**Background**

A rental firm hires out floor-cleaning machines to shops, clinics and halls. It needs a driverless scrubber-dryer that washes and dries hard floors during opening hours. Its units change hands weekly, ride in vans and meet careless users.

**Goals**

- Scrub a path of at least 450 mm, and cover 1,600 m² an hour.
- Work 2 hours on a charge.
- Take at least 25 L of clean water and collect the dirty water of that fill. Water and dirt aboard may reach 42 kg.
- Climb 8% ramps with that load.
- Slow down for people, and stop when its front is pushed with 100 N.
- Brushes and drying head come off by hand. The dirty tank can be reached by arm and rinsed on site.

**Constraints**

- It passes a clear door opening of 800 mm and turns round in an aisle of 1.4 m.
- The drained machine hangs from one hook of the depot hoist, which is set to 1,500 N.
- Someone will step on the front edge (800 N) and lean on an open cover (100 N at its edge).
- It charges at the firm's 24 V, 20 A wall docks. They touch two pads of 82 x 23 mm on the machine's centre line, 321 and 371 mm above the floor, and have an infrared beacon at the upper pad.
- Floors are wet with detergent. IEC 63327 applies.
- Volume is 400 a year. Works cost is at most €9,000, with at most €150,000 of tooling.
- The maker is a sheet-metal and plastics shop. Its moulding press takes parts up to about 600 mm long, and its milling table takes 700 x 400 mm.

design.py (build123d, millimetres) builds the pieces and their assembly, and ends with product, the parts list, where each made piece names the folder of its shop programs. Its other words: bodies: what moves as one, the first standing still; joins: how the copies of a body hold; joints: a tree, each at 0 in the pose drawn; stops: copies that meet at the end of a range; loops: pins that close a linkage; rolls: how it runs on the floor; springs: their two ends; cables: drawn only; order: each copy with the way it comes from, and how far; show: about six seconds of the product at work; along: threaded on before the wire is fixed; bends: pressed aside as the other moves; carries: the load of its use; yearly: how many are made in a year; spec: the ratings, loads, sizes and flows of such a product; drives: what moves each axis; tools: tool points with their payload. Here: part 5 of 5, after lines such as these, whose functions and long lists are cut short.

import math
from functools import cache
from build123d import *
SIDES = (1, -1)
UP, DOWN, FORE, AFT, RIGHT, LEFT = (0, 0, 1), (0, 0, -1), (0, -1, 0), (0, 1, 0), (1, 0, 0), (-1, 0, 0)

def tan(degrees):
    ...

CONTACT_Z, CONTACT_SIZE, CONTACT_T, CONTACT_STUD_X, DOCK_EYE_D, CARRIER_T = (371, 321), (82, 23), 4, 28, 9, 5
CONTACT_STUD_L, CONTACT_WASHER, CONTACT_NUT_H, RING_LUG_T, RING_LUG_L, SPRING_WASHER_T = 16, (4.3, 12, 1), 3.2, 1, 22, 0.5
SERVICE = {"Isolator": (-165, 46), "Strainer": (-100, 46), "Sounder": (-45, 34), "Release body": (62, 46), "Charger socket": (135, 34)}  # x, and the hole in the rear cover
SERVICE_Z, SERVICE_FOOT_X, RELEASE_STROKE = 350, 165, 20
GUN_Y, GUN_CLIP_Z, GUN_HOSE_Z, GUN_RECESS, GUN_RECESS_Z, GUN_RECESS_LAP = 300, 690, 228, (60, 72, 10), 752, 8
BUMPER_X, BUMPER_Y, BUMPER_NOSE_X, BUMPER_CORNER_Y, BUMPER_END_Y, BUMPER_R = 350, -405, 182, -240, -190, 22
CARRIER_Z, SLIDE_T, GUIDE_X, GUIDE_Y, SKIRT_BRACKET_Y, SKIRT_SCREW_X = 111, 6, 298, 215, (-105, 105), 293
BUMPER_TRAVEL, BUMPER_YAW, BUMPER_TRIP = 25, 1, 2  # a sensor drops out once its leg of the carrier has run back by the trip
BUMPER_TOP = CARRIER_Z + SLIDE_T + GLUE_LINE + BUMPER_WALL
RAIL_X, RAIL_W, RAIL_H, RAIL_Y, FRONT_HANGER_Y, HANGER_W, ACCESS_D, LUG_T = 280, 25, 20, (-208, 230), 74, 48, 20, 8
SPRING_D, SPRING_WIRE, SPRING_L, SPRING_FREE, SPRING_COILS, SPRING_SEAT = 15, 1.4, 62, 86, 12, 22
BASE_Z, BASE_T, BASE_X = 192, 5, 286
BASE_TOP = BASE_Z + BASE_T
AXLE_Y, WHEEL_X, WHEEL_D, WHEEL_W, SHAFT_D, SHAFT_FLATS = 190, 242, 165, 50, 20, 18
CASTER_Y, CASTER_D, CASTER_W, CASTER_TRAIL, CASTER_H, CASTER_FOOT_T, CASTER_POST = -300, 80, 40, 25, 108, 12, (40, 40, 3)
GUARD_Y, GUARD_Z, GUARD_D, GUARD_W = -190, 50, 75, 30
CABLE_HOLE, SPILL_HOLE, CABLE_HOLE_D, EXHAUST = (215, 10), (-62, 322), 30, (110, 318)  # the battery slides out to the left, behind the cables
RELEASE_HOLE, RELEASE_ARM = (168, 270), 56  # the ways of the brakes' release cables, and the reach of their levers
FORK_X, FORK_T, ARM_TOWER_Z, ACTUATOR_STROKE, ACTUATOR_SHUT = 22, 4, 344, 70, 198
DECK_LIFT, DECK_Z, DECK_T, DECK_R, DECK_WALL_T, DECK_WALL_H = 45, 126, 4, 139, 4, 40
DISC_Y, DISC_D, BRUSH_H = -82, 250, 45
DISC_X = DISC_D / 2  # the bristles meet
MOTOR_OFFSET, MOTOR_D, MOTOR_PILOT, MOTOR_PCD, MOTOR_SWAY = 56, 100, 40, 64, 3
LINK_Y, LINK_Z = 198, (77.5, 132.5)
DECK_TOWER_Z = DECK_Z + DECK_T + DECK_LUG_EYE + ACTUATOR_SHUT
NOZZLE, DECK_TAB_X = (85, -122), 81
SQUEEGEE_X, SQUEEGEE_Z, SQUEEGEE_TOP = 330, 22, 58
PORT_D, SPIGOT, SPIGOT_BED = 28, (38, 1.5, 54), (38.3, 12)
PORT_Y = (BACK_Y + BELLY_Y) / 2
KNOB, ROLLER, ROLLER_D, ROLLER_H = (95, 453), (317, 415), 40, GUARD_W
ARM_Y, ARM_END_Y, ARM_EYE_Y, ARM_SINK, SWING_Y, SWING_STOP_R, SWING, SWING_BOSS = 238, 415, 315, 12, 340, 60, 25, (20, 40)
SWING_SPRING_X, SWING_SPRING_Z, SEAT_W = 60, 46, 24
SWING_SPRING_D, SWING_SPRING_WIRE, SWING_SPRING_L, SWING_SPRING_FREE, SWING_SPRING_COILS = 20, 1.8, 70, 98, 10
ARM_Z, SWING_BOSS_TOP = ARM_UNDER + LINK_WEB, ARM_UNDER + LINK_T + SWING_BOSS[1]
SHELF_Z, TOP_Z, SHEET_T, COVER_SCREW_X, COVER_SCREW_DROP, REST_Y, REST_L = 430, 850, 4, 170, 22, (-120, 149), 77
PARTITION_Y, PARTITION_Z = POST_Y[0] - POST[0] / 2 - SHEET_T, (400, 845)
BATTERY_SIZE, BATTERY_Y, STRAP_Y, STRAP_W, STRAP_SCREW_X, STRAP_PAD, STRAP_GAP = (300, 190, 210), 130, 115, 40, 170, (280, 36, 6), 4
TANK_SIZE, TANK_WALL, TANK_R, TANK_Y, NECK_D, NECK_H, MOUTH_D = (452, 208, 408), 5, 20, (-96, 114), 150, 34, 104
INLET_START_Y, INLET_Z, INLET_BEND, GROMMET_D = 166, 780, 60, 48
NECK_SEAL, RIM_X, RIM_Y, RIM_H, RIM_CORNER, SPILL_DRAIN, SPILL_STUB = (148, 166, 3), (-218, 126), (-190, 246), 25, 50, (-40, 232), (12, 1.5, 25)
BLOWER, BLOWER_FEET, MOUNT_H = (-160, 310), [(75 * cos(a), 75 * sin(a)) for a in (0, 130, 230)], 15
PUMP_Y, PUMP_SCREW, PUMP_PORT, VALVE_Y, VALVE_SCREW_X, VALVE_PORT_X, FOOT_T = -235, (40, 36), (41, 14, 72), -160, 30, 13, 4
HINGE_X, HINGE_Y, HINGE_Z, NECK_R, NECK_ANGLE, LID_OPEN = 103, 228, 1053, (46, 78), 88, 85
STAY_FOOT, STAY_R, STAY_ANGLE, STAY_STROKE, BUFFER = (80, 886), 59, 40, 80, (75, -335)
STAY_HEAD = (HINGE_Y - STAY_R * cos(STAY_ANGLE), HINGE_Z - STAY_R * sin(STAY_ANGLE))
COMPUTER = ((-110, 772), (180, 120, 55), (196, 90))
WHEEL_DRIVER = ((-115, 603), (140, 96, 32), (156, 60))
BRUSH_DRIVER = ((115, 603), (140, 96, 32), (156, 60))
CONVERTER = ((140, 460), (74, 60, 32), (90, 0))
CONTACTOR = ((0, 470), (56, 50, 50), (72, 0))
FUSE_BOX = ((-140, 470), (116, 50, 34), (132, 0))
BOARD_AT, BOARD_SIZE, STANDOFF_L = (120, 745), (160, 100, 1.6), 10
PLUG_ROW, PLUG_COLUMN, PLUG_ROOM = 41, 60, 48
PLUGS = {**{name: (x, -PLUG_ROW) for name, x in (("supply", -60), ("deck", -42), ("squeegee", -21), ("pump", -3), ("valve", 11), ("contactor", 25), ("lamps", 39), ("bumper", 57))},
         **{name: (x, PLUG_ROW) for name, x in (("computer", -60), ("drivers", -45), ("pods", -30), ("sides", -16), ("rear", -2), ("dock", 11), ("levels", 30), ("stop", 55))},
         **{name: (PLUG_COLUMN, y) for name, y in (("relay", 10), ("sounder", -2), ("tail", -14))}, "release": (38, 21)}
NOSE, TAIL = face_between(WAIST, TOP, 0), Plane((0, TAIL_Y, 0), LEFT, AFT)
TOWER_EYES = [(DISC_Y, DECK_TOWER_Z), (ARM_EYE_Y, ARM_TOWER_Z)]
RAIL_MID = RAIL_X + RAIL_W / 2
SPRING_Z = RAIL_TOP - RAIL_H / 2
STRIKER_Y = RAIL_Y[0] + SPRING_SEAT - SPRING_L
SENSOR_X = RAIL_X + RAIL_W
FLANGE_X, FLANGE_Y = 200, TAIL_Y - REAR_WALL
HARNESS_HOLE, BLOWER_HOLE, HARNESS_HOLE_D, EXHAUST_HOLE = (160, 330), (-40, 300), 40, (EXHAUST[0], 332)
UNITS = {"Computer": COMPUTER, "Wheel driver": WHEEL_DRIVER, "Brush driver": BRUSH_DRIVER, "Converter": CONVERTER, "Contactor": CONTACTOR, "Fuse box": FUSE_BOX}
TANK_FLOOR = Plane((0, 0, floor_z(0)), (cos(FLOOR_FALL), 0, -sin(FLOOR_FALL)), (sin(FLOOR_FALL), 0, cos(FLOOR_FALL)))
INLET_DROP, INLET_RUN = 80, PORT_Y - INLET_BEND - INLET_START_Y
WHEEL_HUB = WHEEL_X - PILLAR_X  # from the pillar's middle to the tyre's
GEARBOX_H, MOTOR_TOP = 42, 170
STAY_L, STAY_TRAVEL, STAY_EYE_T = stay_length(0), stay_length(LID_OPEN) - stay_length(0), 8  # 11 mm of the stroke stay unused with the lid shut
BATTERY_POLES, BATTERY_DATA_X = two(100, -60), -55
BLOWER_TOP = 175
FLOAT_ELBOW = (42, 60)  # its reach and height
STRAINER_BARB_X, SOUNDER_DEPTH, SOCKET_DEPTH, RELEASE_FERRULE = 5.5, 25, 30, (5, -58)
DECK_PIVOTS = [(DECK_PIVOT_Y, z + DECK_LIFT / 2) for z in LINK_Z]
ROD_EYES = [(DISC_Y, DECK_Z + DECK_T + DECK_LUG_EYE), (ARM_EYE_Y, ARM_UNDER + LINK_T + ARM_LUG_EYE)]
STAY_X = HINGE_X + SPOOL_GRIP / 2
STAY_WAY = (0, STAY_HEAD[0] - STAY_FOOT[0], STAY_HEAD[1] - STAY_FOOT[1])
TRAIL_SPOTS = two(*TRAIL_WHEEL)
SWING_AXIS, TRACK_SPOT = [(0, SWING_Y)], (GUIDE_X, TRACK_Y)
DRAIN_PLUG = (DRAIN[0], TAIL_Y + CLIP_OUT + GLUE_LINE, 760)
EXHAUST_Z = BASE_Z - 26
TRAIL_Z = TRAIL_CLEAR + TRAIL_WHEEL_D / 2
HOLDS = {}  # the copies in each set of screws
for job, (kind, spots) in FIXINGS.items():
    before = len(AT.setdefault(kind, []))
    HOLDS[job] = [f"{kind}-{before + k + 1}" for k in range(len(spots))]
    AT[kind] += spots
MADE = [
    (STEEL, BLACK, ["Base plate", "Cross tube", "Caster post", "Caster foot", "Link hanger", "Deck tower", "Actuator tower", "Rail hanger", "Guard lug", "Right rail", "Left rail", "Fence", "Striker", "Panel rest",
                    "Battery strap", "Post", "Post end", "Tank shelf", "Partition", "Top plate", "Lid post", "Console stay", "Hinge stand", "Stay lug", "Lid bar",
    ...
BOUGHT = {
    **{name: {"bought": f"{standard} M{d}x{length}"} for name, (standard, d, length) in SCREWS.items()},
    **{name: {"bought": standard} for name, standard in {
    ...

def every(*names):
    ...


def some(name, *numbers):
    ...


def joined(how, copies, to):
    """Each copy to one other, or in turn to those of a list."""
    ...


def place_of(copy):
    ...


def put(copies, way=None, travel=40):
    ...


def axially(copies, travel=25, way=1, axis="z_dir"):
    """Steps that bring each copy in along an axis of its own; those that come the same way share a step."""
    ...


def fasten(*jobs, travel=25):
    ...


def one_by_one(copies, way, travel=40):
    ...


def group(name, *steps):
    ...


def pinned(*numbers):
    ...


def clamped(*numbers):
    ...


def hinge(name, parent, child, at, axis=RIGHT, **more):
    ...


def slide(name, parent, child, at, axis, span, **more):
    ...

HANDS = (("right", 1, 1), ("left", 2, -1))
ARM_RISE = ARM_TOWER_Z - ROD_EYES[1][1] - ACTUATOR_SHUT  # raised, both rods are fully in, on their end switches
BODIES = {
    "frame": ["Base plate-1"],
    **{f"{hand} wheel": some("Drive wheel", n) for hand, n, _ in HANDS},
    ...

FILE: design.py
JOINTS = [
    *(hinge(f"{hand} wheel", "frame", f"{hand} wheel", (s * WHEEL_X, AXLE_Y, WHEEL_D / 2)) for hand, _, s in HANDS),
    hinge("caster swivel", "frame", "caster", (0, CASTER_Y, CASTER_H - 13), UP),
    hinge("caster wheel", "caster", "caster wheel", (0, CASTER_Y + CASTER_TRAIL, CASTER_D / 2)),
    *(hinge(f"{hand} guard wheel", "frame", f"{hand} guard wheel", (s * (RAIL_X + GUARD_W / 2), GUARD_Y, GUARD_Z)) for hand, _, s in HANDS),
    hinge("deck actuator pivot", "frame", "deck actuator", (0, *TOWER_EYES[0])),
    slide("deck lift", "deck actuator", "deck rod", (0, DISC_Y, DECK_TOWER_Z - 120), DOWN, [0, ACTUATOR_STROKE]),  # new brushes touch at 45; the other 25 are for wear and hollows
    hinge("lower link", "frame", "lower link", (0, LINK_Y, LINK_Z[0])),
    hinge("upper link", "frame", "upper link", (0, LINK_Y, LINK_Z[1])),
    hinge("deck pivot", "lower link", "deck", (0, *DECK_PIVOTS[0])),
    *(hinge(f"{hand} disc", "deck", f"{hand} disc", (s * DISC_X, DISC_Y, DECK_Z + 15), (0, 0, -s)) for hand, _, s in HANDS),  # their front edges sweep inward
    hinge("squeegee actuator pivot", "frame", "squeegee actuator", (0, *TOWER_EYES[1])),
    slide("squeegee lift", "squeegee actuator", "squeegee rod", (0, ARM_EYE_Y, ARM_TOWER_Z - 120), UP, [-ARM_SINK, ARM_RISE]),  # at work the pin stands in the middle of its slot
    hinge("squeegee arm", "frame", "squeegee arm", (0, ARM_Y, ARM_Z)),
    hinge("squeegee swing", "squeegee arm", "squeegee", (0, SWING_Y, ARM_Z), UP, range=[-SWING, SWING]),
    *(hinge(f"{hand} trail wheel", "squeegee", f"{hand} trail wheel", (*TRAIL_SPOTS[n - 1], TRAIL_Z)) for hand, n, _ in HANDS),
    *(hinge(f"{hand} roller", "squeegee", f"{hand} roller", (s * ROLLER[0], ROLLER[1], SQUEEGEE_TOP + ROLLER_H / 2), UP) for hand, _, s in HANDS),
    hinge("track roller", "frame", "track roller", (*TRACK_SPOT, CARRIER_Z + SLIDE_T / 2), UP),
    {"name": "bumper", "type": "turn-slide", "on": "frame", "moves": "bumper", "at": [*TRACK_SPOT, CARRIER_Z], "axis": list(AFT), "about": list(UP),
     "range": {"slide": [0, BUMPER_TRAVEL], "turn": [-BUMPER_YAW, BUMPER_YAW]}, "after": {"bumper.slide": BUMPER_TRAVEL / 2}},
    slide("brake release", "frame", "release handle", (SERVICE["Release body"][0], FLANGE_Y, SERVICE_Z), AFT, [0, RELEASE_STROKE], holds_by=["Release body-1", "Release handle-1"]),
    hinge("lid", "frame", "lid", (0, HINGE_Y, HINGE_Z), LEFT, range=[0, LID_OPEN], holds_by=["Stay tube-1", "Stay rod-1"]),
    hinge("stay pivot", "frame", "stay", (STAY_X, *STAY_FOOT)),
    {"name": "stay", "type": "slide", "on": "stay", "moves": "stay rod", "at": [STAY_X, *STAY_FOOT], "axis": list(Vector(STAY_WAY).normalized()), "range": [0, STAY_TRAVEL]},
]
JOINS = [
    *joined("weld", every("Cross tube", "Caster post", "Link hanger", "Deck tower", "Actuator tower", "Rail hanger", "Nose horn") + some("Fence", 1, 2), "Base plate-1"),  # MAG fillet welds
    *joined("weld", every("Nose horn"), "Cross tube-1"),
    *joined("weld", every("Nose pad", "Buffer seat"), every("Nose horn") * 2),
    *joined("weld", ["Caster foot-1", "Cross tube-1"], "Caster post-1"),
    *joined("weld", ["Rail hanger-1", "Rail hanger-3", "Guard lug-1"], "Right rail-1"),
    *joined("weld", ["Rail hanger-2", "Rail hanger-4", "Guard lug-2"], "Left rail-1"),
    *joined("weld", every("Deck wall", "Deck rib", "Deck eye", "Deck lug"), "Deck plate-1"),  # TIG
    *joined("weld", every("Arm lug", "Arm seat", "Swing boss"), "Squeegee arm-1"),
    *joined("weld", every("Yoke seat", "Swing pin"), "Swing yoke-1"),
    *joined("weld", every("Striker", "Bumper gusset"), "Bumper carrier-1"),
    *joined("weld", every("Bumper gusset", "Bumper backing"), "Bumper rib-1"),
    *joined("weld", every("Post end"), every("Post") * 2),
    *joined("weld", every("Post", "Panel rest", "Tank bearer") + ["Fence-3"], "Tank shelf-1"),
    *joined("weld", some("Post", 1, 2), "Partition-1"),
    *joined("weld", every("Lid post", "Console stay", "Hinge stand", "Ring stand", "Stay lug", "Spill rim", "Spill stub"), "Top plate-1"),
    ["Spill rim-1", "Spill rim-2", "weld"],
    *joined("weld", every("Hinge stand", "Ring stand", "Ring arm"), "Ring bridge-1"),
    ["Ring boss-1", "Ring arm-1", "weld"],
    *joined("weld", every("Gooseneck"), "Lid bar-1"),
    *joined("weld", every("Contact stud"), ["Upper contact-1", "Lower contact-1"] * 2),  # stud welds
    *joined("press", every("Bush"), ["Deck link-1", "Deck link-1", "Deck link-2", "Deck link-2"] * 2 + ["Squeegee arm-1"] * 2 + every("Gooseneck", "Squeegee arm", "Swing boss")),
    *joined("press", every("Dowel"), every("Axle pillar")),
    *joined("glue", every("Magnet"), every("Brush hub")),
    *joined("magnet", every("Magnet"), every("Brush")),
    *joined("press", every("Standoff"), "Partition-1"),  # self-clinching
    ["Hose spigot-1", "Squeegee body-1", "glue"],
    # the tank fittings are pushed in, and a nut then swells their rubber sleeve in the hole
    *joined("snap", every("Level switch"), ["Clean tank-1", "Recovery tank-1"]),
    ["Tank outlet-1", "Clean tank-1", "snap"],
    *joined("snap", ["Float valve-1", "Drain outlet-1"], ["Hatch lid-1", "Recovery tank-1"]),
    *joined("press", every("Inlet elbow"), ["Inlet pipe-1", "Inlet elbow-1"]),
    *joined("snap", every("Tank grommet", "Cover grommet", "Hose grommet"), ["Recovery tank-1", "Base plate-1", "Rear cover-1", "Rear cover-1"]),
    *joined("press", every("Tank grommet", "Cover grommet"), ["Inlet pipe-1", "Hose spigot-2", "Inlet pipe-1"]),
    *joined("snap", every("Base grommet"), "Base plate-1"),
    *joined("snap", every("Shelf grommet"), ["Tank shelf-1", "Top plate-1"]),
    ["Exhaust filter-1", "Hose spigot-2", "press"],
    ["Debris basket-1", "Recovery tank-1", "rests"],
    ["Clean tank-1", "Tank shelf-1", "rests"],  # the tanks stand between its flanges, and are pressed down by the foam pads
    *(["Recovery tank-1", bearer, "rests"] for bearer in every("Tank bearer")),
    *joined("glue", every("Tank gasket", "Hatch gasket"), every("Tank lid", "Hatch lid")),
    *joined("rests", every("Tank gasket", "Hatch gasket"), every("Clean tank", "Recovery tank")),  # on the neck's rim, where the knobs squeeze it
    *joined("glue", every("Tank pad", "Neck seal", "Hatch seal"), "Top plate-1"),
    ["Battery pad-1", "Battery strap-1", "glue"],
    ["Bumper-1", "Bumper carrier-1", "glue"],  # the panels are bonded with a methacrylate adhesive
    *joined("glue", every("Skirt bracket"), ["Right skirt-1", "Left skirt-1"]),
    *joined("glue", every("Upper bracket"), ["Right panel-1", "Left panel-1", "Front shell-1"]),
    *joined("glue", every("Hem bracket"), ["Right panel-1", "Left panel-1"]),
    *joined("glue", every("Side sonar"), ["Right panel-1", "Left panel-1", "Rear cover-1", "Rear cover-1"]),
    *joined("glue", every("Chin bracket", "Chin cover", "Long diffuser", "Short diffuser", "Contact carrier", "Pod", "Right liner", "Left liner"), "Front shell-1"),
    *joined("glue", every("Long LED bar", "Short LED bar"), every("Long diffuser", "Short diffuser") + ["Console-1"] * 2),
    *joined("glue", every("Pod sonar"), every("Pod")),
    *joined("glue", every("Camera window", "Camera rim"), "Camera bezel-1"),
    *joined("glue", every("Tail lens"), "Console-1"),
    *joined("glue", every("Tool clip", "Recess floor"), "Rear cover-1"),
    *joined("clamp", every("Tool clip"), ["Rinse gun-1", "Drain plug-1"]),
    ["Dock receiver-1", "Contact carrier-1", "glue"],
    ["Brow-1", "Slot liner-1", "glue"],
    ["Lid-1", "Lid bar-1", "glue"],
]
ORDER = [
    group("chassis", put("Base plate-1"), put(every("Cross tube"), DOWN), put("Caster post-1", DOWN), put("Caster foot-1", DOWN), put(every("Link hanger", "Rail hanger", "Nose horn"), DOWN),
          put(every("Deck tower", "Actuator tower") + some("Fence", 1, 2), UP), put("Right rail-1", RIGHT), put("Left rail-1", LEFT), put(every("Guard lug"), DOWN), put(every("Nose pad", "Buffer seat"), FORE, 70)),
    put("@chassis"), put([*every("Base grommet"), "Tank grommet-2"], UP, 15), put("Hose spigot-2", UP), put("Exhaust filter-1", DOWN),
    *(group(f"{hand} pillar", put(f"Axle pillar-{n}"), put(some("Dowel", 2 * n - 1, 2 * n), UP, 20)) for hand, n, _ in HANDS), put(["@right pillar", "@left pillar"], DOWN, 130), *fasten("pillars"),
    *(put([f"Hub stator-{n}", f"Drive wheel-{n}"], DOWN, 150) for _, n, _ in HANDS), put(every("Axle cap"), DOWN), *fasten("axle caps"),
    put(every("Caster stem", "Caster fork", "Caster wheel"), DOWN),
    *axially(every("Guard wheel")), *axially(some("Axle screw", 1, 2), 50),
    *axially(every("Bumper sensor")), *fasten("bumper sensors"),

    *(group(f"{hand} hub", put(f"Brush hub-{n}"), put(HOLDS["brush pegs"][3 * n - 3:3 * n] + some("Magnet", *range(3 * n - 2, 3 * n + 1)), DOWN, 20)) for hand, n, _ in HANDS),
    group("deck", put("Deck plate-1"), *one_by_one(every("Deck wall"), DOWN), put(every("Deck rib", "Deck lug"), UP, 60), put(every("Deck eye"), FORE),
          put(["Actuator case-1", "Actuator rod-1"], UP), put("Clevis pin-3", RIGHT, 60), *axially(["E-clip-15"], 16, -1, "x_dir"),
          *(put([f"Gearmotor case-{n}", f"Gearmotor shaft-{n}"], UP, 60) for _, n, _ in HANDS), *fasten("gearmotors"), *axially(every("Key"), 10), put(["@right hub", "@left hub"], DOWN, 50),
          put(every("Hub washer"), DOWN), *fasten("hubs"), put(every("Nozzle"), UP),
          *axially(every("Splash skirt"), 190, axis="x_dir"), *axially(every("Splash band"), 190, axis="x_dir"), *fasten("splash skirts")),
    put("@deck", DOWN, 400), put("Clevis pin-1", RIGHT, 60), *axially(["E-clip-13"], 16, -1, "x_dir"),
    group("upper link", put("Deck link-2"), *axially(some("Bush", 3, 4, 7, 8))), put("@upper link", DOWN, 130), *pinned(3, 4, 7, 8),
    group("lower link", put("Deck link-1"), *axially(some("Bush", 1, 2, 5, 6))), put("@lower link", DOWN, 80), *pinned(1, 2, 5, 6),

    group("yoke", put("Swing yoke-1"), put(every("Yoke seat"), DOWN), put("Swing pin-1", DOWN, 60), *fasten("yoke pegs")),
    group("arm", put("Squeegee arm-1"), put(every("Arm lug", "Swing boss"), UP), put("Arm seat-1", DOWN), *axially(some("Bush", 9, 10, 13, 14)), *fasten("arm pegs"), put("@yoke", DOWN, 60),
          *axially(["E-clip-17"], 16, -1, "x_dir"), put("Guide spool-3", DOWN), *fasten("swing stop"), put("Lock nut-1", UP), put(every("Swing spring"), DOWN),
          put(some("Height nut", 1, 2), DOWN), *(put([f"Trail fork-{n}", f"Trail wheel-{n}"], DOWN, 50) for _, n, _ in HANDS), put(some("Height nut", 3, 4), UP)),
    put("@arm", DOWN, 90), *pinned(9, 10),
    put(["Actuator case-2", "Actuator rod-2"], UP, 260), put("Clevis pin-2", RIGHT, 60), {"put": ["Clevis pin-4"], "path": [[60, 0, 0], [0, 170, 0]]}, *axially(some("E-clip", 14, 16), 16, -1, "x_dir"),

    put(every("Slide washer", "Nose washer"), UP), put(every("Return spring", "Nose buffer"), FORE),
    group("bumper", put("Bumper carrier-1"), put(every("Striker", "Bumper gusset"), DOWN), *one_by_one(every("Bumper rib", "Bumper backing"), DOWN), *fasten("striker pegs"), put("Bumper-1", UP, 100)),
    put("@bumper", FORE, 640), put(some("Guide spool", 1, 2), UP, 15), {"put": every("Nose spool"), "path": [[0, 0, -15], [0, 45, 0], [0, 0, -110]]},
    *fasten("bumper guides", "nose spools"), put(["Track stud-1", "Track roller-1"], UP, 30),
    group("strap", put("Battery strap-1"), put("Battery pad-1", DOWN)),
    put("Battery-1", UP), put("@strap", UP, 230), put(["Feed pump-1", "Solenoid valve-1", "Hose clamp-1"], UP), *fasten("battery", "pump and valve", travel=80),

    group("upper frame", put("Tank shelf-1"), put(some("Post", 1, 3), RIGHT), put(some("Post", 2, 4), LEFT), put(some("Post end", 1, 2, 3, 4), DOWN), put(some("Post end", 5, 6, 7, 8), UP),
          put("Partition-1", FORE), put(["Fence-3", *every("Tank bearer")], UP), *axially(every("Panel rest")), put(every("Standoff"), AFT, 15)),
    put("@upper frame", UP, 240), *fasten("post feet"), put("Shelf grommet-1", UP, 15), put(every("Isolator", "Strainer", "Sounder", "Charger socket"), AFT, 60),
    put(every("Release body", "Release handle"), AFT, 70), put(some("Switch nut", 2, 3, 4), FORE, 50), put(some("Switch nut", 5, 6), FORE, 55),
    put(every(*UNITS, "Control board"), FORE), *fasten("electrics", "board"),
    put(every("Rubber mount"), UP), put("Blower-1", UP), *fasten("blower"),
    group("clean tank", put("Clean tank-1"), put(some("Level switch", 1, 2), RIGHT, 60)),
    group("recovery tank", put("Recovery tank-1"), put(some("Level switch", 3, 4), RIGHT, 60), put("Tank grommet-1", AFT)),
    put("@clean tank", UP, 430), put("@recovery tank", UP, 430), put("Tank outlet-1", DOWN, 15),
    {"put": ["Drain outlet-1"], "path": [[round(v, 3) for v in TANK_FLOOR.z_dir * -18], [120, 0, 0]]},
    group("cameras", put("Camera bracket-1"), *axially(every("Depth camera"), 30), *fasten("lower camera", "upper camera")),
    group("top", put("Top plate-1"), *one_by_one(every("Spill rim"), UP), put(every("Lid post", "Console stay", "Hinge stand", "Ring stand", "Stay lug"), UP), *one_by_one(every("Ring bridge", "Ring arm", "Ring boss"), UP),
          put(every("Spill stub", "Tank pad"), DOWN), put(every("Lidar", "Right visor", "Left visor"), UP), *fasten("lidar", "visors"),
          put("@cameras", DOWN), *fasten("camera bracket")),
    put("@top", UP, 120), *fasten("post heads"), put("Shelf grommet-2", UP, 15), put(every("Neck seal", "Hatch seal"), UP),
    group("rear", put("Rear cover-1"), put(["Cover grommet-1", "Tool clip-2", *some("Side sonar", 3, 4)], AFT), *axially(["Hose grommet-1", "Tool clip-1"]), *axially(["Recess floor-1"], 25, -1)),
    put("@rear", AFT, 300), *fasten("rear cover"), put("Inlet pipe-1", AFT, 240), put("Drain plug-1", AFT), *axially(["Rinse gun-1"], axis="x_dir"),
    group("riser", put("Inlet elbow-1"), put("Inlet elbow-2", UP)), {"put": ["@riser"], "path": [[0, -22, 0], [0, 0, 130], [0, -60, 0], [0, 0, 200]]}, put("Debris basket-1", UP, 320),
    group("hatch", put("Hatch lid-1"), put("Hatch gasket-1", DOWN), put("Float valve-1", UP, 170)), {"put": ["@hatch"], "path": [[0, 0, 150], [0, -100, 0], [0, 0, 200]]},
    group("tank lid", put("Tank lid-1"), put("Tank gasket-1", DOWN)), put("@tank lid", UP), *one_by_one(every("Tank knob"), UP),

    group("lid hinge", put("Lid bar-1"), put(every("Gooseneck"), DOWN), *axially(some("Bush", 11, 12))), put("@lid hinge", UP, 80), *pinned(11, 12),
    put(["Stay tube-1", "Stay rod-1"], RIGHT), put(some("Guide spool", 4, 5), RIGHT), *fasten("stay foot", "stay head"), put(some("Lock nut", 2, 3), LEFT, 12),
    *(group(f"{hand} panel", put(f"{hand.title()} panel-1"), put(some("Upper bracket", 2 * n - 1, 2 * n) + some("Hem bracket", 2 * n - 1, 2 * n), (-s, 0, 0)), *axially([f"Side sonar-{n}"])) for hand, n, s in HANDS),
    put("@right panel", RIGHT, 120), put("@left panel", LEFT, 120), *fasten("side panels"),
    group("bezel", put("Camera bezel-1"), *axially(every("Camera window"), 30, -1), *axially(["Camera rim-1"])),
    group("contacts", put("Upper contact-1"), put(some("Contact stud", 1, 3), AFT), put("Contact carrier-1", AFT), *clamped(1, 3), put("Dock receiver-1", AFT)),
    group("lower contact", put("Lower contact-1"), put(some("Contact stud", 2, 4), AFT)),
    group("front", put("Front shell-1"), put(some("Upper bracket", 5, 6) + every("Chin bracket"), AFT), put("@bezel", FORE), *fasten("bezel"), put("@contacts", AFT), put("@lower contact", FORE),
          *clamped(2, 4), put(every("Ring lug"), AFT), put(every("Spring washer"), AFT), put(some("Contact nut", 5, 6), AFT),
          put(every("Long diffuser"), NOSE.z_dir), put(every("Short diffuser"), FORE), put(every("Long LED bar") + some("Short LED bar", 1, 2), AFT),
          put(every("Pod"), AFT, 60), put(every("Pod sonar"), AFT, 60), *axially(every("Right liner", "Left liner", "Chin cover"))),
    put("@front", FORE, 140), *fasten("front shell"),
    group("brow", put("Slot liner-1"), put(every("Lid buffer"), UP), *fasten("buffers"), put("Brow-1", FORE)), put("@brow", UP, 70), *fasten("slot liner"),
    put("Lid-1", UP, 240), put("Eye bolt-1", UP),
    group("console", put("Console-1"), *axially(["Touch screen-1", "Stop button-1"], 60), *axially(["Switch nut-1"], 50, -1), *fasten("screen"), *axially(some("Short LED bar", 3, 4)), *axially(every("Tail lens"))),
    put("@console", AFT, 220), *fasten("console"),
    *(group(f"{hand} skirt", put(f"{hand.title()} skirt-1"), put(some("Skirt bracket", 2 * n - 1, 2 * n), (-s, 0, 0))) for hand, n, s in HANDS),
    put("@right skirt", RIGHT, 60), put("@left skirt", LEFT, 60), *fasten("side skirts"),

    group("squeegee", put("Squeegee body-1"), put("Hose spigot-1", UP), put("Rear blade-1", AFT), put("Rear band-1", AFT), *fasten("rear blade"), put("Front blade-1", FORE), put("Front band-1", FORE), *fasten("front blade"),
          *axially(every("Tip seal")), *axially(every("Tip washer")), *fasten("tip seals"), put(every("End roller"), UP), put(some("Axle screw", 3, 4), UP, 50)),
    put("@squeegee", AFT, 150), put(every("Star knob"), UP, 20), *one_by_one(every("Brush"), DOWN, 20),
]


def cable(d, *corners, finish="black rubber", start="frame", end=None):
    """A lead along straight runs and round bends; end is the body, place and direction that a free loop runs on to."""
    p = [Vector(corner) for corner in corners]
    ways = [(b - a).normalized() for a, b in zip(p, p[1:])]
    through = [[start, p[0], ways[0]]]
    for corner, before, after in zip(p[1:], ways, ways[1:]):
        reach = BEND * d * tan(before.get_angle(after) / 2)
        through += [["frame", corner - before * reach, before], ["frame", corner + after * reach, after]]
    through += [["frame", p[-1], ways[-1]], *([end] if end else [])]
    return {"d": d, "finish": finish, "through": [[body, [round(v, 2) for v in Vector(at)], [round(v, 3) for v in Vector(way)]] for body, at, way in through]}


def below(unit, x, z):
    """Out of a unit's socket and down to a height."""
    (middle, height), size, _ = unit
    return [(middle + x, PARTITION_Y - 17, height - size[1] / 2 - 6), (middle + x, PARTITION_Y - 17, z)]


def socket(unit, x, lane):
    """Out of a unit's socket, down by the length of a plug, and forward into a lane in front of the partition."""
    mouth, corner = below(unit, x, unit[0][1] - unit[1][1] / 2 - 6 - PLUG_ROOM)
    return [mouth, corner, (corner[0], lane, corner[2])]


def plug(name, lane, z=None):
    """Out of a plug on the board into a lane, and along this to a height."""
    x, level = (a + b for a, b in zip(BOARD_AT, PLUGS[name]))
    return [(x, PARTITION_Y + SHEET_T - STANDOFF_L - BOARD_SIZE[2], level), (x, lane, level), *([(x, lane, z)] if z else [])]


def dropped(corners, z):
    return [*corners, (*corners[-1][:2], z)]


def lead(copy, at, way, length):
    """The end of a lead on a copy, and the corner that it runs straight to; at and way are the piece's own."""
    return [tuple((place_of(copy) * Pos(Vector(at) + Vector(way) * k)).position) for k in (0, length)]


def jumper(d, a, b, *between, **more):
    return cable(d, *a, *between, *b[::-1], **more)


def slack(at, way, d, depth=120):
    """A hanging loop, which lets a cover be stood aside and unplugged."""
    return [tuple(Vector(at) + Vector(way) * (k * (2 * BEND * d + 2)) + Vector(DOWN) * down) for k, down in ((0, 0), (0, depth), (1, depth), (1, 0), (2, 0))]


def to_console(x, z):
    """Beside the tanks at a height, round a hanging loop behind them, and up through the top plate."""
    x, y = HARNESS_HOLE[0] + x, HARNESS_HOLE[1]
    return [(SIDE_X, 250, z), (x, 262, z), (x, 262, z - 100), (x, y, z - 100), (x, y, TOP_Z + 25)]


def lamp(copy, x=0):
    return lead(copy, (x, 0, 3), UP, 14)


def sonar(copy):
    return lead(copy, (0, 0, -14), DOWN, 48) if copy.startswith("Pod") else lead(copy, (0, 0, -20), DOWN, 22)


def level(n, x):
    return lead(f"Level switch-{n}", (x, 0, 8), UP, 14)


BEND, RED, CLEAR = 3.2, "red rubber", "clear"
NEAR, MID, FAR = -250, -266, -280  # lanes in front of the partition
LOW, HIGH, SIDE_X = 372, 388, 266  # runs under the tank shelf and beside the tanks
HOSE_X, WIRE_X, MAINS_Z, CROSSING_Y = 162, 222, 426, 245  # runs right of the battery, over its way out to the left, and behind it
POLES = [[(x, y, BASE_TOP + 160) for y in (BATTERY_Y - BATTERY_SIZE[1] / 2 - 12, -10)] for x in (*(x for x, _ in BATTERY_POLES), BATTERY_DATA_X)]
PORT_Z, BLOWER_OUT = BASE_TOP + PUMP_PORT[2], lead("Blower-1", (90, 35, 110), RIGHT, EXHAUST[0] - BLOWER[0] - 90)
GUN_TAIL = lead("Rinse gun-1", (0, 0, -80), DOWN, 300)
FLOAT_OUT = lead("Float valve-1", (0, *FLOAT_ELBOW), AFT, 0)[0]

# Supply: 25.6 V, 60 Ah, from the battery by the isolator to the fuse box and its slow 80 A main fuse.
#   Switched 24 V, by the contactor: wheel driver (motors, encoders, brakes) and brush driver (discs, blower).
#     It carries 25 A in scrubbing, 53 A with every motor at its rating, and 115 A only for the seconds of a start.
#   24 V, 7.5 A: control board (lamps, sounder, coils of contactor and dock relay); its 5 V, 1 A feeds sonars, dock receiver and Hall sensors.
#     Both actuator bridges (2 x 2 A), the pump (1.3 A) and the valve take theirs through the contactor's second contact.
#     The leads of pump and valve end in latching JST XA plugs (3 A), which don't mate with the XH sockets of lamps and sounder.
#   12 V, 10 A, from the converter: computer, and by this the lidar, the screen and the cameras.
#   The stop button lies in the contactor's coil circuit: it cuts wheels, discs, blower, both lifts, pump and valve, and the wheel brakes fall.
#     The switch of the brake release lies in the same circuit, so that the robot can't drive while its brakes are lifted by hand.
#   Charging: the contacts are dead until the board senses the dock's voltage on them and closes the dock relay (20 A); it opens the relay before it leaves.
#     The board's logic and the relay's coil are fed by diodes from the battery or from the contacts (0.5 A fuse), so the dock wakes a robot whose battery has shut off.
#     The charger socket goes by a 25 A fuse straight to the bus bars, and needs neither the board nor the dock.
#     The battery reports charge, current and temperature over CAN; at 5% the board drops the contactor and has the computer shut down.
#   Bumper sensors, level switches, sonars and dock receiver go to the board's inputs; the sounder warns of starting and reversing.
#     After the bumper trips, the drives' peak torque stops the full robot from 0.33 m/s on the springs, and from 0.5 m/s within the buffers.
#   Mean draw in scrubbing is 700 W: discs 2 x 100, blower 350, traction 80, electronics 55, pump 15. Two hours take 91% of the battery.
#   The 8 mm leads (16 mm2) and those of the dock are single cores, red for plus; every other cable holds all the cores of its unit.
#   Every lead to a cover has a loop and a keyed plug at its unit, and none runs from one cover to another.
CABLES = [
    jumper(8, POLES[1], lead("Isolator-1", (5, 0, -50), DOWN, 50), (-190, -15, 357), (-SIDE_X, -10, MAINS_Z), (-SIDE_X, 240, MAINS_Z), finish=RED),
    jumper(8, lead("Isolator-1", (-5, 0, -50), DOWN, 70), below(FUSE_BOX, -36, HIGH), (-SIDE_X - 10, 230, MAINS_Z), (-SIDE_X - 10, -90, MAINS_Z), (-176, -160, HIGH), finish=RED),
    jumper(8, POLES[0], below(FUSE_BOX, -27, LOW), (100, -50, 395), (40, -35, 408), (-60, -35, 408), (-167, -130, LOW)),
    jumper(8, below(FUSE_BOX, 31, 408), below(CONTACTOR, -16, 408), finish=RED),
    jumper(8, socket(CONTACTOR, 7, FAR), socket(WHEEL_DRIVER, 25, FAR), finish=RED),
    jumper(8, socket(CONTACTOR, 16, FAR), socket(BRUSH_DRIVER, -20, FAR), finish=RED),
    jumper(8, socket(FUSE_BOX, -45, FAR), socket(WHEEL_DRIVER, -28, FAR)),
    jumper(8, socket(FUSE_BOX, 43, FAR - 12), socket(BRUSH_DRIVER, -8, FAR - 12)),
    jumper(5, below(FUSE_BOX, 18, 380), below(CONVERTER, -20, 380)),
    jumper(5, socket(FUSE_BOX, 8, MID), plug("supply", MID, 660), (-132, MID, 470)),
    jumper(5, socket(CONVERTER, 20, MID), socket(COMPUTER, -75, MID), (160, MID, 480), (-185, MID, 610)),
    *(jumper(5, lead(f"Ring lug-{n}", (RING_LUG_L, 0, 3), RIGHT, 18), below(FUSE_BOX, x, z), *slack((-68, y, z), LEFT, 5, 100), finish=finish)
      for n, x, y, z, finish in ((1, -11, -322, CONTACT_Z[0], RED), (2, -18, -307, CONTACT_Z[1], "black rubber"))),
    jumper(7, lead("Charger socket-1", (0, 0, -SOCKET_DEPTH), DOWN, 24), below(FUSE_BOX, 2, HIGH), (WIRE_X, 338, HIGH + 17), (WIRE_X, -100, HIGH + 17), (170, -170, HIGH)),

    jumper(6, plug("contactor", MID, 520), socket(CONTACTOR, -4, MID), (-4, MID, 490)),
    jumper(4, plug("relay", MID, 540), socket(FUSE_BOX, -4, MID), (-144, MID, 490)),
    jumper(4, plug("stop", NEAR), lead("Stop button-1", (0, 0, -50), DOWN, 22), (SIDE_X, NEAR, 710), *to_console(0, 710), (-125, HARNESS_HOLE[1], TOP_Z + 25)),
    jumper(3, plug("release", NEAR, HIGH), lead("Release body-1", (0, 10, -42), AFT, 55), (190, -180, HIGH), (WIRE_X, -140, HIGH + 27), (WIRE_X, 285, HIGH + 27), (SERVICE["Release body"][0], 285, HIGH + 27)),
    jumper(4, socket(COMPUTER, 65, MID), plug("computer", MID)),
    jumper(4, plug("drivers", FAR), socket(BRUSH_DRIVER, -40, FAR)),
    jumper(4, below(BRUSH_DRIVER, -55, 516), below(WHEEL_DRIVER, 50, 516)),
    jumper(4, dropped(socket(WHEEL_DRIVER, 60, NEAR), 357), POLES[2]),
    jumper(4, socket(COMPUTER, -50, FAR), lead("Lidar-1", (0, 0, 0), DOWN, 30)),
    jumper(4, socket(COMPUTER, -25, FAR), lead("Depth camera-1", (0, 0, 0), DOWN, 30)),
    jumper(4, socket(COMPUTER, 0, FAR), lead("Depth camera-2", (0, 0, 0), DOWN, 10), (0, -300, 784)),
    jumper(4, socket(COMPUTER, 25, FAR), lead("Touch screen-1", (0, 0, -28), DOWN, 30), (-40, FAR, 672), (210, FAR, 672), (SIDE_X, -235, 700), *to_console(-8, 700)),

    *(jumper(7, lead(f"Hub stator-{n}", (0, 0, -WHEEL_HUB - 27), DOWN, 30), dropped(socket(WHEEL_DRIVER, x, FAR), LOW - 10), (s * 128, 125, 160), (s * CABLE_HOLE[0], CABLE_HOLE[1] - 5, 160),
             (s * CABLE_HOLE[0], CABLE_HOLE[1] - 5, LOW - 10), (s * CABLE_HOLE[0], -150, LOW - 10), (WHEEL_DRIVER[0][0] + x, -210, LOW - 10)) for n, s, x in ((1, 1, 0), (2, -1, -55))),
    *(cable(6, *dropped(socket(BRUSH_DRIVER, x, FAR), 300), (s * 150, -200, 300), (s * (DISC_X + MOTOR_OFFSET), -172, 335),
            end=("deck", (s * (DISC_X + MOTOR_OFFSET), DISC_Y, DECK_Z + DECK_T + MOTOR_TOP + 10), DOWN)) for s, x in ((1, 30), (-1, 5))),
    jumper(6, lead("Blower-1", (44, -10, 35), RIGHT, 68), dropped(socket(BRUSH_DRIVER, 55, FAR), HIGH), (BLOWER_HOLE[0] - 8, BLOWER_HOLE[1], HIGH), (0, 270, HIGH), (WIRE_X, 260, HIGH), (WIRE_X, -140, HIGH)),
    cable(5, *plug("deck", NEAR, HIGH), (78, 10, HIGH), (60, 10, DECK_TOWER_Z - 29), *((0, y, DECK_TOWER_Z - 29) for y in (10, -8)), end=("deck actuator", (0, DISC_Y + 56, DECK_TOWER_Z - 29), FORE)),
    cable(5, *plug("squeegee", NEAR, HIGH - 8), (WIRE_X, -140, HIGH - 8), (WIRE_X, 371, HIGH - 8), (34, 371, HIGH - 8), *((x, y, ARM_TOWER_Z - 29) for x, y in ((34, 371), (0, 371), (0, 353))),
          end=("squeegee actuator", (0, ARM_EYE_Y + 20, ARM_TOWER_Z - 29), FORE)),
    jumper(4, plug("pump", MID, 330), lead("Feed pump-1", (-62, 0, 27), LEFT, 30), (-92, MID, 290)),
    jumper(4, plug("valve", NEAR, 345), lead("Solenoid valve-1", (-10, -14, 45), FORE, 20), (-10, -194, 360)),
    *(jumper(3, plug("bumper", MID, LOW), lead(f"Bumper sensor-{n}", (16, 0, 7), RIGHT, 84), (s * 190, -170, LOW), *((s * CABLE_HOLE[0], CABLE_HOLE[1] + 6, z) for z in (LOW, 170)),
             (s * 240, 70, 170), (s * 240, 70, 78), (s * (SENSOR_X + 7), 70, 78)) for _, n, s in HANDS),
    jumper(3, plug("levels", NEAR), level(2, 4), (SIDE_X - 2, NEAR, 740), (SIDE_X - 2, -140, 740)),
    *(jumper(3, level(a, -4), level(b, 4)) for a, b in ((2, 1), (1, 3), (3, 4))),
    jumper(3, plug("sounder", NEAR, HIGH + 8), lead("Sounder-1", (0, 0, -SOUNDER_DEPTH), DOWN, 14), (WIRE_X, -140, HIGH + 8), (WIRE_X, 362, HIGH + 8), (SERVICE["Sounder"][0], 356, HIGH + 8)),
    jumper(3, plug("dock", FAR - 20, 570), lead("Dock receiver-1", (0, 0, 0), DOWN, 40), *slack((60, -310, 540), LEFT, 3)),
    *(jumper(3, plug("pods", FAR - 20, 600), sonar(f"Pod sonar-{n}"), *slack((s * 100, -316, 540), (s, 0, 0), 3)) for _, n, s in HANDS),
    *(jumper(3, plug("sides", FAR, 664), sonar(f"Side sonar-{n}"), (s * 210, FAR, 664), *slack((s * 272, -232, 600), AFT, 3)) for _, n, s in HANDS),
    *(jumper(3, plug("rear", FAR, 680), sonar(f"Side sonar-{n + 2}"), (-s * 210, FAR, 680), (-s * SIDE_X, -235, 680), *slack((-s * SIDE_X, 300, 680), AFT, 3, 170)) for _, n, s in HANDS),
    *(jumper(3, plug("lamps", -290), lamp(f"Long LED bar-{n}", 150), (s * 70, -305, 580), (s * 120, -305, 580)) for _, n, s in HANDS),
    *(jumper(3, lamp(f"Long LED bar-{n}", -150), lamp(f"Short LED bar-{n}")) for n in (1, 2)),
    *(jumper(3, plug("tail", NEAR), lead(f"Short LED bar-{n}", (0, 0, 0), DOWN, 30), (SIDE_X, NEAR, 690), *to_console(8, 690), (168, 305, 1000), *turn) for n, turn in ((3, []), (4, [(-120, 305, 1005)]))),

    # Bowden cables from the release handle to the lever of each wheel's brake
    *(jumper(5, lead(f"Hub stator-{n}", (RELEASE_ARM, 0, -WHEEL_HUB), DOWN, 30), lead("Release body-1", (-s * RELEASE_FERRULE[0], 0, RELEASE_FERRULE[1]), DOWN, 60),
             *((s * RELEASE_HOLE[0], RELEASE_HOLE[1], z) for z in (150, 250)), *behind_battery) for n, s, behind_battery in ((1, 1, []), (2, -1, [(-110, 242, 285), (50, 242, 285)]))),

    # Hoses: tank, strainer, pump, valve and discs; rinse gun, with slack to pull out; squeegee to tank, a stretch hose; tank to blower; blower to the floor; drain; tray to the floor
    jumper(10, lead("Tank outlet-1", (0, 0, 32), UP, 42), lead("Strainer-1", (STRAINER_BARB_X, 0, -50), DOWN, 97), (HOSE_X, -40, 356), (HOSE_X, CROSSING_Y, 362), finish=CLEAR),

    jumper(10, lead("Strainer-1", (-STRAINER_BARB_X, 0, -50), DOWN, 97), [(PUMP_PORT[0], PUMP_Y + PUMP_PORT[1], z) for z in (PORT_Z, 325)], (HOSE_X, CROSSING_Y, 335), (HOSE_X, 0, 335), (95, -110, 325), finish=CLEAR),
    cable(10, *((PUMP_PORT[0], PUMP_Y - PUMP_PORT[1], z) for z in (PORT_Z, 345)), *((0, VALVE_Y, z) for z in (345, PORT_Z)), finish=CLEAR),
    *(cable(8, *((s * VALVE_PORT_X, VALVE_Y, z) for z in (PORT_Z, 350)), (s * 44, VALVE_Y + 16, 350), finish=CLEAR, end=("deck", (s * NOZZLE[0], NOZZLE[1], DECK_Z + DECK_T + 22), DOWN)) for s in SIDES),
    cable(8, *((x, PUMP_Y, GUN_HOSE_Z) for x in (PUMP_PORT[2], 240)), (278, -200, GUN_HOSE_Z),
          *((278, y, GUN_HOSE_Z + up) for y, up in ((190, 0), (190, 60), (-120, 60), (-120, 120), (GUN_Y - 55, 120), (GUN_Y - 55, 0))), (282, GUN_Y, GUN_HOSE_Z), (338, GUN_Y, GUN_HOSE_Z), (338, GUN_Y, 310), GUN_TAIL[0]),
    cable(44, (0, PORT_Y, INLET_Z - INLET_BEND - INLET_DROP), (0, PORT_Y, 590), end=("squeegee", (0, PORT_Y, SQUEEGEE_TOP - SPIGOT_BED[1] + SPIGOT[2]), DOWN)),
    cable(38, FLOAT_OUT, (*BLOWER, FLOAT_OUT[2]), (*BLOWER, SHELF_Z + MOUNT_H + BLOWER_TOP)),
    cable(42, *BLOWER_OUT, (*EXHAUST, 300), (*EXHAUST, EXHAUST_Z + SPIGOT[2])),
    jumper(31, lead("Drain outlet-1", (0, 0, 85), UP, 100), [(*DRAIN_PLUG[:2], z) for z in (DRAIN_PLUG[2] - 36, SHELF_Z - 185)]),
    cable(15, *((*SPILL_DRAIN, z) for z in (TOP_Z - SHEET_T - SPILL_STUB[2], 640)), *((BLOWER_HOLE[0] + 6, BLOWER_HOLE[1], z) for z in (520, 400)), *((*SPILL_HOLE, z) for z in (290, BASE_Z - 25)), finish=CLEAR),
]

product = {
    "name": "Autonomous floor scrubber",
    "yearly": 400,
    "pieces": {**{name: {"folder": name.lower().replace(" ", "_"), "material": material, "finish": finish} for material, finish, names in MADE for name in names}, **BOUGHT},
    "bodies": BODIES,
    "joins": JOINS,
    "joints": JOINTS,
    "loops": [{"between": ["upper link", "deck"], "at": [0, *DECK_PIVOTS[1]], "axis": RIGHT},
              # each head hangs with its pin at the top of the slot until the floor takes its weight; the pin then runs on down the slot
              {"between": ["deck rod", "deck"], "at": [0, *ROD_EYES[0]], "axis": RIGHT},
              {"between": ["squeegee rod", "squeegee arm"], "at": [0, *ROD_EYES[1]], "axis": RIGHT},
              {"between": ["stay rod", "lid"], "at": [STAY_X, *STAY_HEAD], "axis": RIGHT}],
    "stops": [*({"joint": "bumper.slide", "at": at, "between": ["Bumper carrier-1", "Guide spool-1"]} for at in (0, BUMPER_TRAVEL)),
              *({"joint": "bumper.turn", "at": s * BUMPER_YAW, "between": ["Nose spool-1", "Nose pad-1"]} for s in SIDES),
              *({"joint": "brake release", "at": at, "between": ["Release handle-1", "Release body-1"]} for at in (0, RELEASE_STROKE)),
              *({"joint": "squeegee swing", "at": s * SWING, "between": ["Swing yoke-1", "Guide spool-3"]} for s in SIDES),
              {"joint": "lid", "at": 0, "between": ["Lid-1", "Lid buffer-1"]},
              {"joint": "lid", "at": LID_OPEN, "between": ["Stay rod-1", "Stay tube-1"]}],
    "bends": [[buffer, by] for buffer in every("Nose buffer") for by in every("Bumper backing", "Bumper")],
    "springs": [*({"copy": f"Return spring-{n}", "from": ["bumper", [s * RAIL_MID, STRIKER_Y, SPRING_Z]], "to": ["frame", [s * RAIL_MID, STRIKER_Y + SPRING_L, SPRING_Z]]} for _, n, s in HANDS),
                *({"copy": f"Swing spring-{n}", "from": ["squeegee arm", [s * SWING_SPRING_X, SWING_Y - SWING_SPRING_L, SWING_SPRING_Z]], "to": ["squeegee", [s * SWING_SPRING_X, SWING_Y, SWING_SPRING_Z]]} for _, n, s in HANDS)],
    "drives": [*({"joint": f"{hand} wheel", "by": [f"Hub stator-{n}", f"Drive wheel-{n}"], "rated": 10, "peak": 25, "speed": 1200, "brake": True} for hand, n, _ in HANDS),
               *({"joint": f"{hand} disc", "by": [f"Gearmotor case-{n}", f"Gearmotor shaft-{n}"], "rated": 8, "peak": 20, "speed": 1080} for hand, n, _ in HANDS),
               # each actuator's self-locking screw is its brake
               *({"joint": joint, "by": [f"Actuator case-{n}", f"Actuator rod-{n}"], "rated": 750, "peak": 1000, "speed": 10, "brake": True} for n, joint in ((1, "deck lift"), (2, "squeegee lift")))],
    "tools": [{"on": "Tank shelf-1", "at": [0, 0, SHELF_Z + TANK_SIZE[2] / 2], "payload_kg": 42}],
    "rolls": {"along": FORE, "wheels": [["right wheel", "Drive wheel-1"], ["left wheel", "Drive wheel-2"], ["caster wheel", "Caster wheel-1"]]},
    "carries": [{"on": ["Clean tank-1", "Recovery tank-1"], "newtons": 560}],  # both tanks full
    "cables": CABLES,
    "order": ORDER,
    "show": [{"move": {"deck lift": DECK_LIFT}, "light": True, "seconds": 1},
             {"move": {"roll": 700, "right disc": 1440, "left disc": 1440, "squeegee swing": SWING / 3}, "seconds": 2.5, "steady": True},
             {"move": {"deck lift": 0, "squeegee swing": 0, "squeegee lift": ARM_RISE}, "seconds": 1},
             {"move": {"roll": 0}, "seconds": 1.2},
             {"move": {"lid": 70}, "seconds": 1},
             {"move": {"lid": 0, "squeegee lift": 0}, "seconds": 1}],
    "spec": {"grams": 145000, "volts": 24, "watts": 700, "run_hours": 2,
             "loads": [{"joint": "lid", "newtons": 100}, {"on": "Bumper-1", "newtons": 800, "way": DOWN, "at": [0, BUMPER_Y + 30, BUMPER_TOP]},
                       {"on": "Eye bolt-1", "newtons": 1500, "way": UP}],
             "flows": [{"of": "air", "bar": 0.1, "in": [0, PORT_Y, SQUEEGEE_Z + 1], "out": [*BLOWER, SHELF_Z + MOUNT_H + BLOWER_TOP - 10], "bore": 25}]},
}
